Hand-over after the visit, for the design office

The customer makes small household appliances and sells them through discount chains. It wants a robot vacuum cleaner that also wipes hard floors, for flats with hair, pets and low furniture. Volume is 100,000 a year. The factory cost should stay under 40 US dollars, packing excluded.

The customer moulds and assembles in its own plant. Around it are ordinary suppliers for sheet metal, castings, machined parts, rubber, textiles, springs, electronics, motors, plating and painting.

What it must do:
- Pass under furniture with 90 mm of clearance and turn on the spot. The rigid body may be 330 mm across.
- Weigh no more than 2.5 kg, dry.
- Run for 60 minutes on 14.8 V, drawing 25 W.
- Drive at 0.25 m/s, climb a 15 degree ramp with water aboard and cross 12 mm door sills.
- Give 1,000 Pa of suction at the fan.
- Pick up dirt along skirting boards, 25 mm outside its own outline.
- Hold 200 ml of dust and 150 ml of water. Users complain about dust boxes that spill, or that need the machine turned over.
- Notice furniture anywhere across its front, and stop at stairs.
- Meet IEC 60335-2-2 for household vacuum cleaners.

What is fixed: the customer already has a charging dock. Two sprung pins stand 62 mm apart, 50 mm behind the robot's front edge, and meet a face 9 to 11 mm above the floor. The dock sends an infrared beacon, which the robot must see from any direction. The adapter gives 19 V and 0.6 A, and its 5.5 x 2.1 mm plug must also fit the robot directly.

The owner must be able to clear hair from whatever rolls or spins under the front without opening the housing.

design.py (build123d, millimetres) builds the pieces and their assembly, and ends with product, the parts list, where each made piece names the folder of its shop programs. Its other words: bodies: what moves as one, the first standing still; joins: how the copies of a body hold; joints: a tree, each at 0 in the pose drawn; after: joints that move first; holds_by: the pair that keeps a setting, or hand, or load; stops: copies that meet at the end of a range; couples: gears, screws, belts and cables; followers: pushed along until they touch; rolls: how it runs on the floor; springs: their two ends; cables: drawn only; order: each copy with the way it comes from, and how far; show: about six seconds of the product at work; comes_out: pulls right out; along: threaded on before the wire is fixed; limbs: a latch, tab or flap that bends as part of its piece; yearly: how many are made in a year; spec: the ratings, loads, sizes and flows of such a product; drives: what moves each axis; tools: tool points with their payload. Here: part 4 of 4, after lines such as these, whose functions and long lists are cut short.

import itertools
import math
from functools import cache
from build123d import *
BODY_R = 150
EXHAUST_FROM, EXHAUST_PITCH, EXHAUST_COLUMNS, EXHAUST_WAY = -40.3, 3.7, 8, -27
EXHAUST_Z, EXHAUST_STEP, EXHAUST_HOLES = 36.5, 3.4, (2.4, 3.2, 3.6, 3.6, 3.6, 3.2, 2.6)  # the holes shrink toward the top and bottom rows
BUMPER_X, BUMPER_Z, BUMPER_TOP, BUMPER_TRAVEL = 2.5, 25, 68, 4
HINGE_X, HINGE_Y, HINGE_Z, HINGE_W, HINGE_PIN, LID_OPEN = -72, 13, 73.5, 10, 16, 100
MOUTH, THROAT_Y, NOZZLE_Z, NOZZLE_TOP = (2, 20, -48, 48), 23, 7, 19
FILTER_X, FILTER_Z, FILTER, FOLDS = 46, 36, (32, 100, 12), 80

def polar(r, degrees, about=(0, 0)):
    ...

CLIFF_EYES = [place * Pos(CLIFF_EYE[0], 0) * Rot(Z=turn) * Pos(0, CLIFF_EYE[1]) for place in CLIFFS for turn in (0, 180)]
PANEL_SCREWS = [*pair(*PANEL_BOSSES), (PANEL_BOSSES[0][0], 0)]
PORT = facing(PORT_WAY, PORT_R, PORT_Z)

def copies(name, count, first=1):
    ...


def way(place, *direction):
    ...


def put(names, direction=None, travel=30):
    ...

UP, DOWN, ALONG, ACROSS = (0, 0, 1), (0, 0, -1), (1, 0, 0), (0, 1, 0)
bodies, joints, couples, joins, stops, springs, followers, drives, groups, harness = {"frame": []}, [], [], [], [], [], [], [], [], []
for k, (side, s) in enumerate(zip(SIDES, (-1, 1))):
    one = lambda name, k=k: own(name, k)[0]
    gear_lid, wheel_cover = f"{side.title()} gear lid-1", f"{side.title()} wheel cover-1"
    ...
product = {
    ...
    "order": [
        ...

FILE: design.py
        {"group": "nozzle", "steps": [put("Nozzle-1"), put(["Blade-1", "Inlet gasket-1"], UP, 20)]},
        put("@nozzle", DOWN, 20), put(copies("Nozzle screw", 2), DOWN, 15),
        put(copies("Cliff lens", len(CLIFF_EYES)), UP, 60), put(copies("Cliff board", 3), UP, 60), put(copies("Cliff screw", 3), UP, 60),
        *groups,
        put("@left wheel arm", UP, 70), put("@right wheel arm", UP, 70),
        put(["Left wheel cover-1", "Right wheel cover-1"], UP, 40), put(copies("Wheel cover screw", 6), UP, 45),
        put(copies("Wheel spring", 2), UP, 15),
        *(put([f"{name} switch-{n}", f"{name} switch lever-{n}"], UP, 20) for name in ("Lift", "Bump") for n in (1, 2)),
        put("@left brush drive", UP, 65), put("@right brush drive", UP, 65), put(copies("Brush case screw", 6), UP, 50),
        {"group": "fan", "steps": [put("Volute-1"), put(copies("Fan grommet", 3), UP, 15), put(["Fan motor-1", "Fan motor rotor-1"], DOWN, 15), put(copies("Fan motor screw", 2), UP, 20),
                                   put("Impeller-1", UP, 15), {"group": "fan inlet", "steps": [put("Volute cover-1"), put("Inlet hood-1", UP, 10), put("Fan gasket-1", (-1, 0, 0), 10)]},
                                   put("@fan inlet", UP, 15), put(copies("Volute screw", 3), UP, 25)]},
        put("@fan", UP, 50), put(copies("Fan washer", 3), UP), put(copies("Fan mount screw", 3), UP, 35),
        put("Main board-1", UP, 35), put(copies("Main board screw", 4), UP, 35),
        put(copies("Bumper spring", 2), (-1, 0, 0), 15),
        {"group": "bumper", "steps": [put("Bumper-1"), put("Sensor window-1", (-1, 0, 0), 135), put("Buffer frame-1", (-1, 0, 0), 150), put("Receiver lens-1", UP, 10), put("Receiver cap-1", UP, 10),
                                      put("Receiver board-1", DOWN, 45), put(copies("Receiver screw", 2), DOWN, 45), put(copies("Proximity board", 5), DOWN), put(copies("Proximity screw", 5), DOWN),
                                      put("Bumper strip-1", DOWN, 35), put(copies("Strip screw", 4), DOWN, 50)]},
        {"put": ["@bumper"], "path": [[0, 0, 3.5], [-150, 0, 0]]},  # its lugs drop over the pillars' collars, which hold it against its springs
        {"group": "bin", "steps": [put("Bin-1"), put("Inlet flap-1", UP), {"group": "filter", "steps": [put("Filter frame-1"), put("Filter mesh-1", (1, 0, 0), 15), put(["Filter pleats-1", "Filter seal-1"], (1, 0, 0), 15)]},
                                   put("@filter", UP, 40), {"group": "bin cover", "steps": [put("Bin cover-1"), put("Cover gasket-1", DOWN, 20)]}, put("@bin cover", UP, 15)]},
        put("@bin", UP, 55),
        {"group": "lid", "steps": [put("Lid-1"), put([*copies("Hinge arm", 2), "Lid magnet-2"], DOWN, 10), put(copies("Hinge screw", 2), DOWN, 15),
                                   put("Hinge pin-1", (0, -1, 0), 20), put("Hinge pin-2", (0, 1, 0), 20)]},
        {"group": "top", "steps": [put("Shell-1"), put(["Trim ring-1", "Touch board-1", "Lid magnet-1"], UP, 12), put("@lid", UP, 20), put("Top panel-1", UP, 15),
                                   put(copies("Panel screw", len(PANEL_SCREWS)), DOWN, 50), put("Charging socket-1", way(PORT.location, 0, 0, 1), 22),
                                   put("Socket nut-1", way(PORT.location, 0, 0, -1), 14), put(["Main switch-1", "Main switch rocker-1"], way(PORT.location, 0, 0, 1), 28)]},
        put("@top", UP, 55), put(copies("Housing screw", 6), DOWN, 70),
        put("Battery-1", DOWN), put("Battery door-1", DOWN, 15), put(copies("Door screw", 4), DOWN, 20),
        put(copies("Felt washer", 2), DOWN, 12), put("@left side brush", DOWN, 12), put("@right side brush", DOWN, 12), put(copies("Brush screw", 2), DOWN, 15),
        {"group": "tank", "steps": [put("Tank-1"), put("Mop plate-1", DOWN, 10), put(["Tank plug-1", *copies("Tank magnet", 2, 3)], UP, 10), put([*copies("Wick", 2), *copies("Hook tape", 3), "Mop pad-1"], DOWN, 10),
                                    put("Mop cloth-1", DOWN, 10)]},
        put("@tank", DOWN, 25),
    ],
    "show": [
        {"move": {"roll": 260, "left brush": 1080, "right brush": 1080, "fan": 5400, "flap": 50}, "seconds": 2.2, "steady": True},
        {"move": {"bumper": BUMPER_TRAVEL, "left brush": 1200, "right brush": 1200, "fan": 6000}, "seconds": 0.3},
        {"move": {"roll": 120, "bumper": 0, "caster": 180, "left brush": 1800, "right brush": 1800, "fan": 9000}, "seconds": 1.3},
        {"move": {"lid": LID_OPEN, "flap": 0}, "seconds": 0.9},
        {"move": {"bin": 60}, "seconds": 0.8},
        {"move": {"bin": 0}, "seconds": 0.6},
        {"move": {"lid": 0}, "seconds": 0.6},
    ],
    "spec": {
        "size": [300, 300, 87],
        "grams": 2200,
        "volts": 14.8, "watts": 25, "run_hours": 1,
        "flows": [{"of": "air", "in": [11, 0, NOZZLE_Z + 1], "out": [FILTER_X - 6, 0, 50], "open": {"flap": 55}, "bore": 10},
                  {"of": "air", "in": [FILTER_X + FILTER[2] + 2, 0, 58], "out": [*polar(BODY_R - 1, EXHAUST_FROM + 3 * EXHAUST_PITCH), EXHAUST_Z + 2 * EXHAUST_STEP], "bore": 2.5}],
    },
}
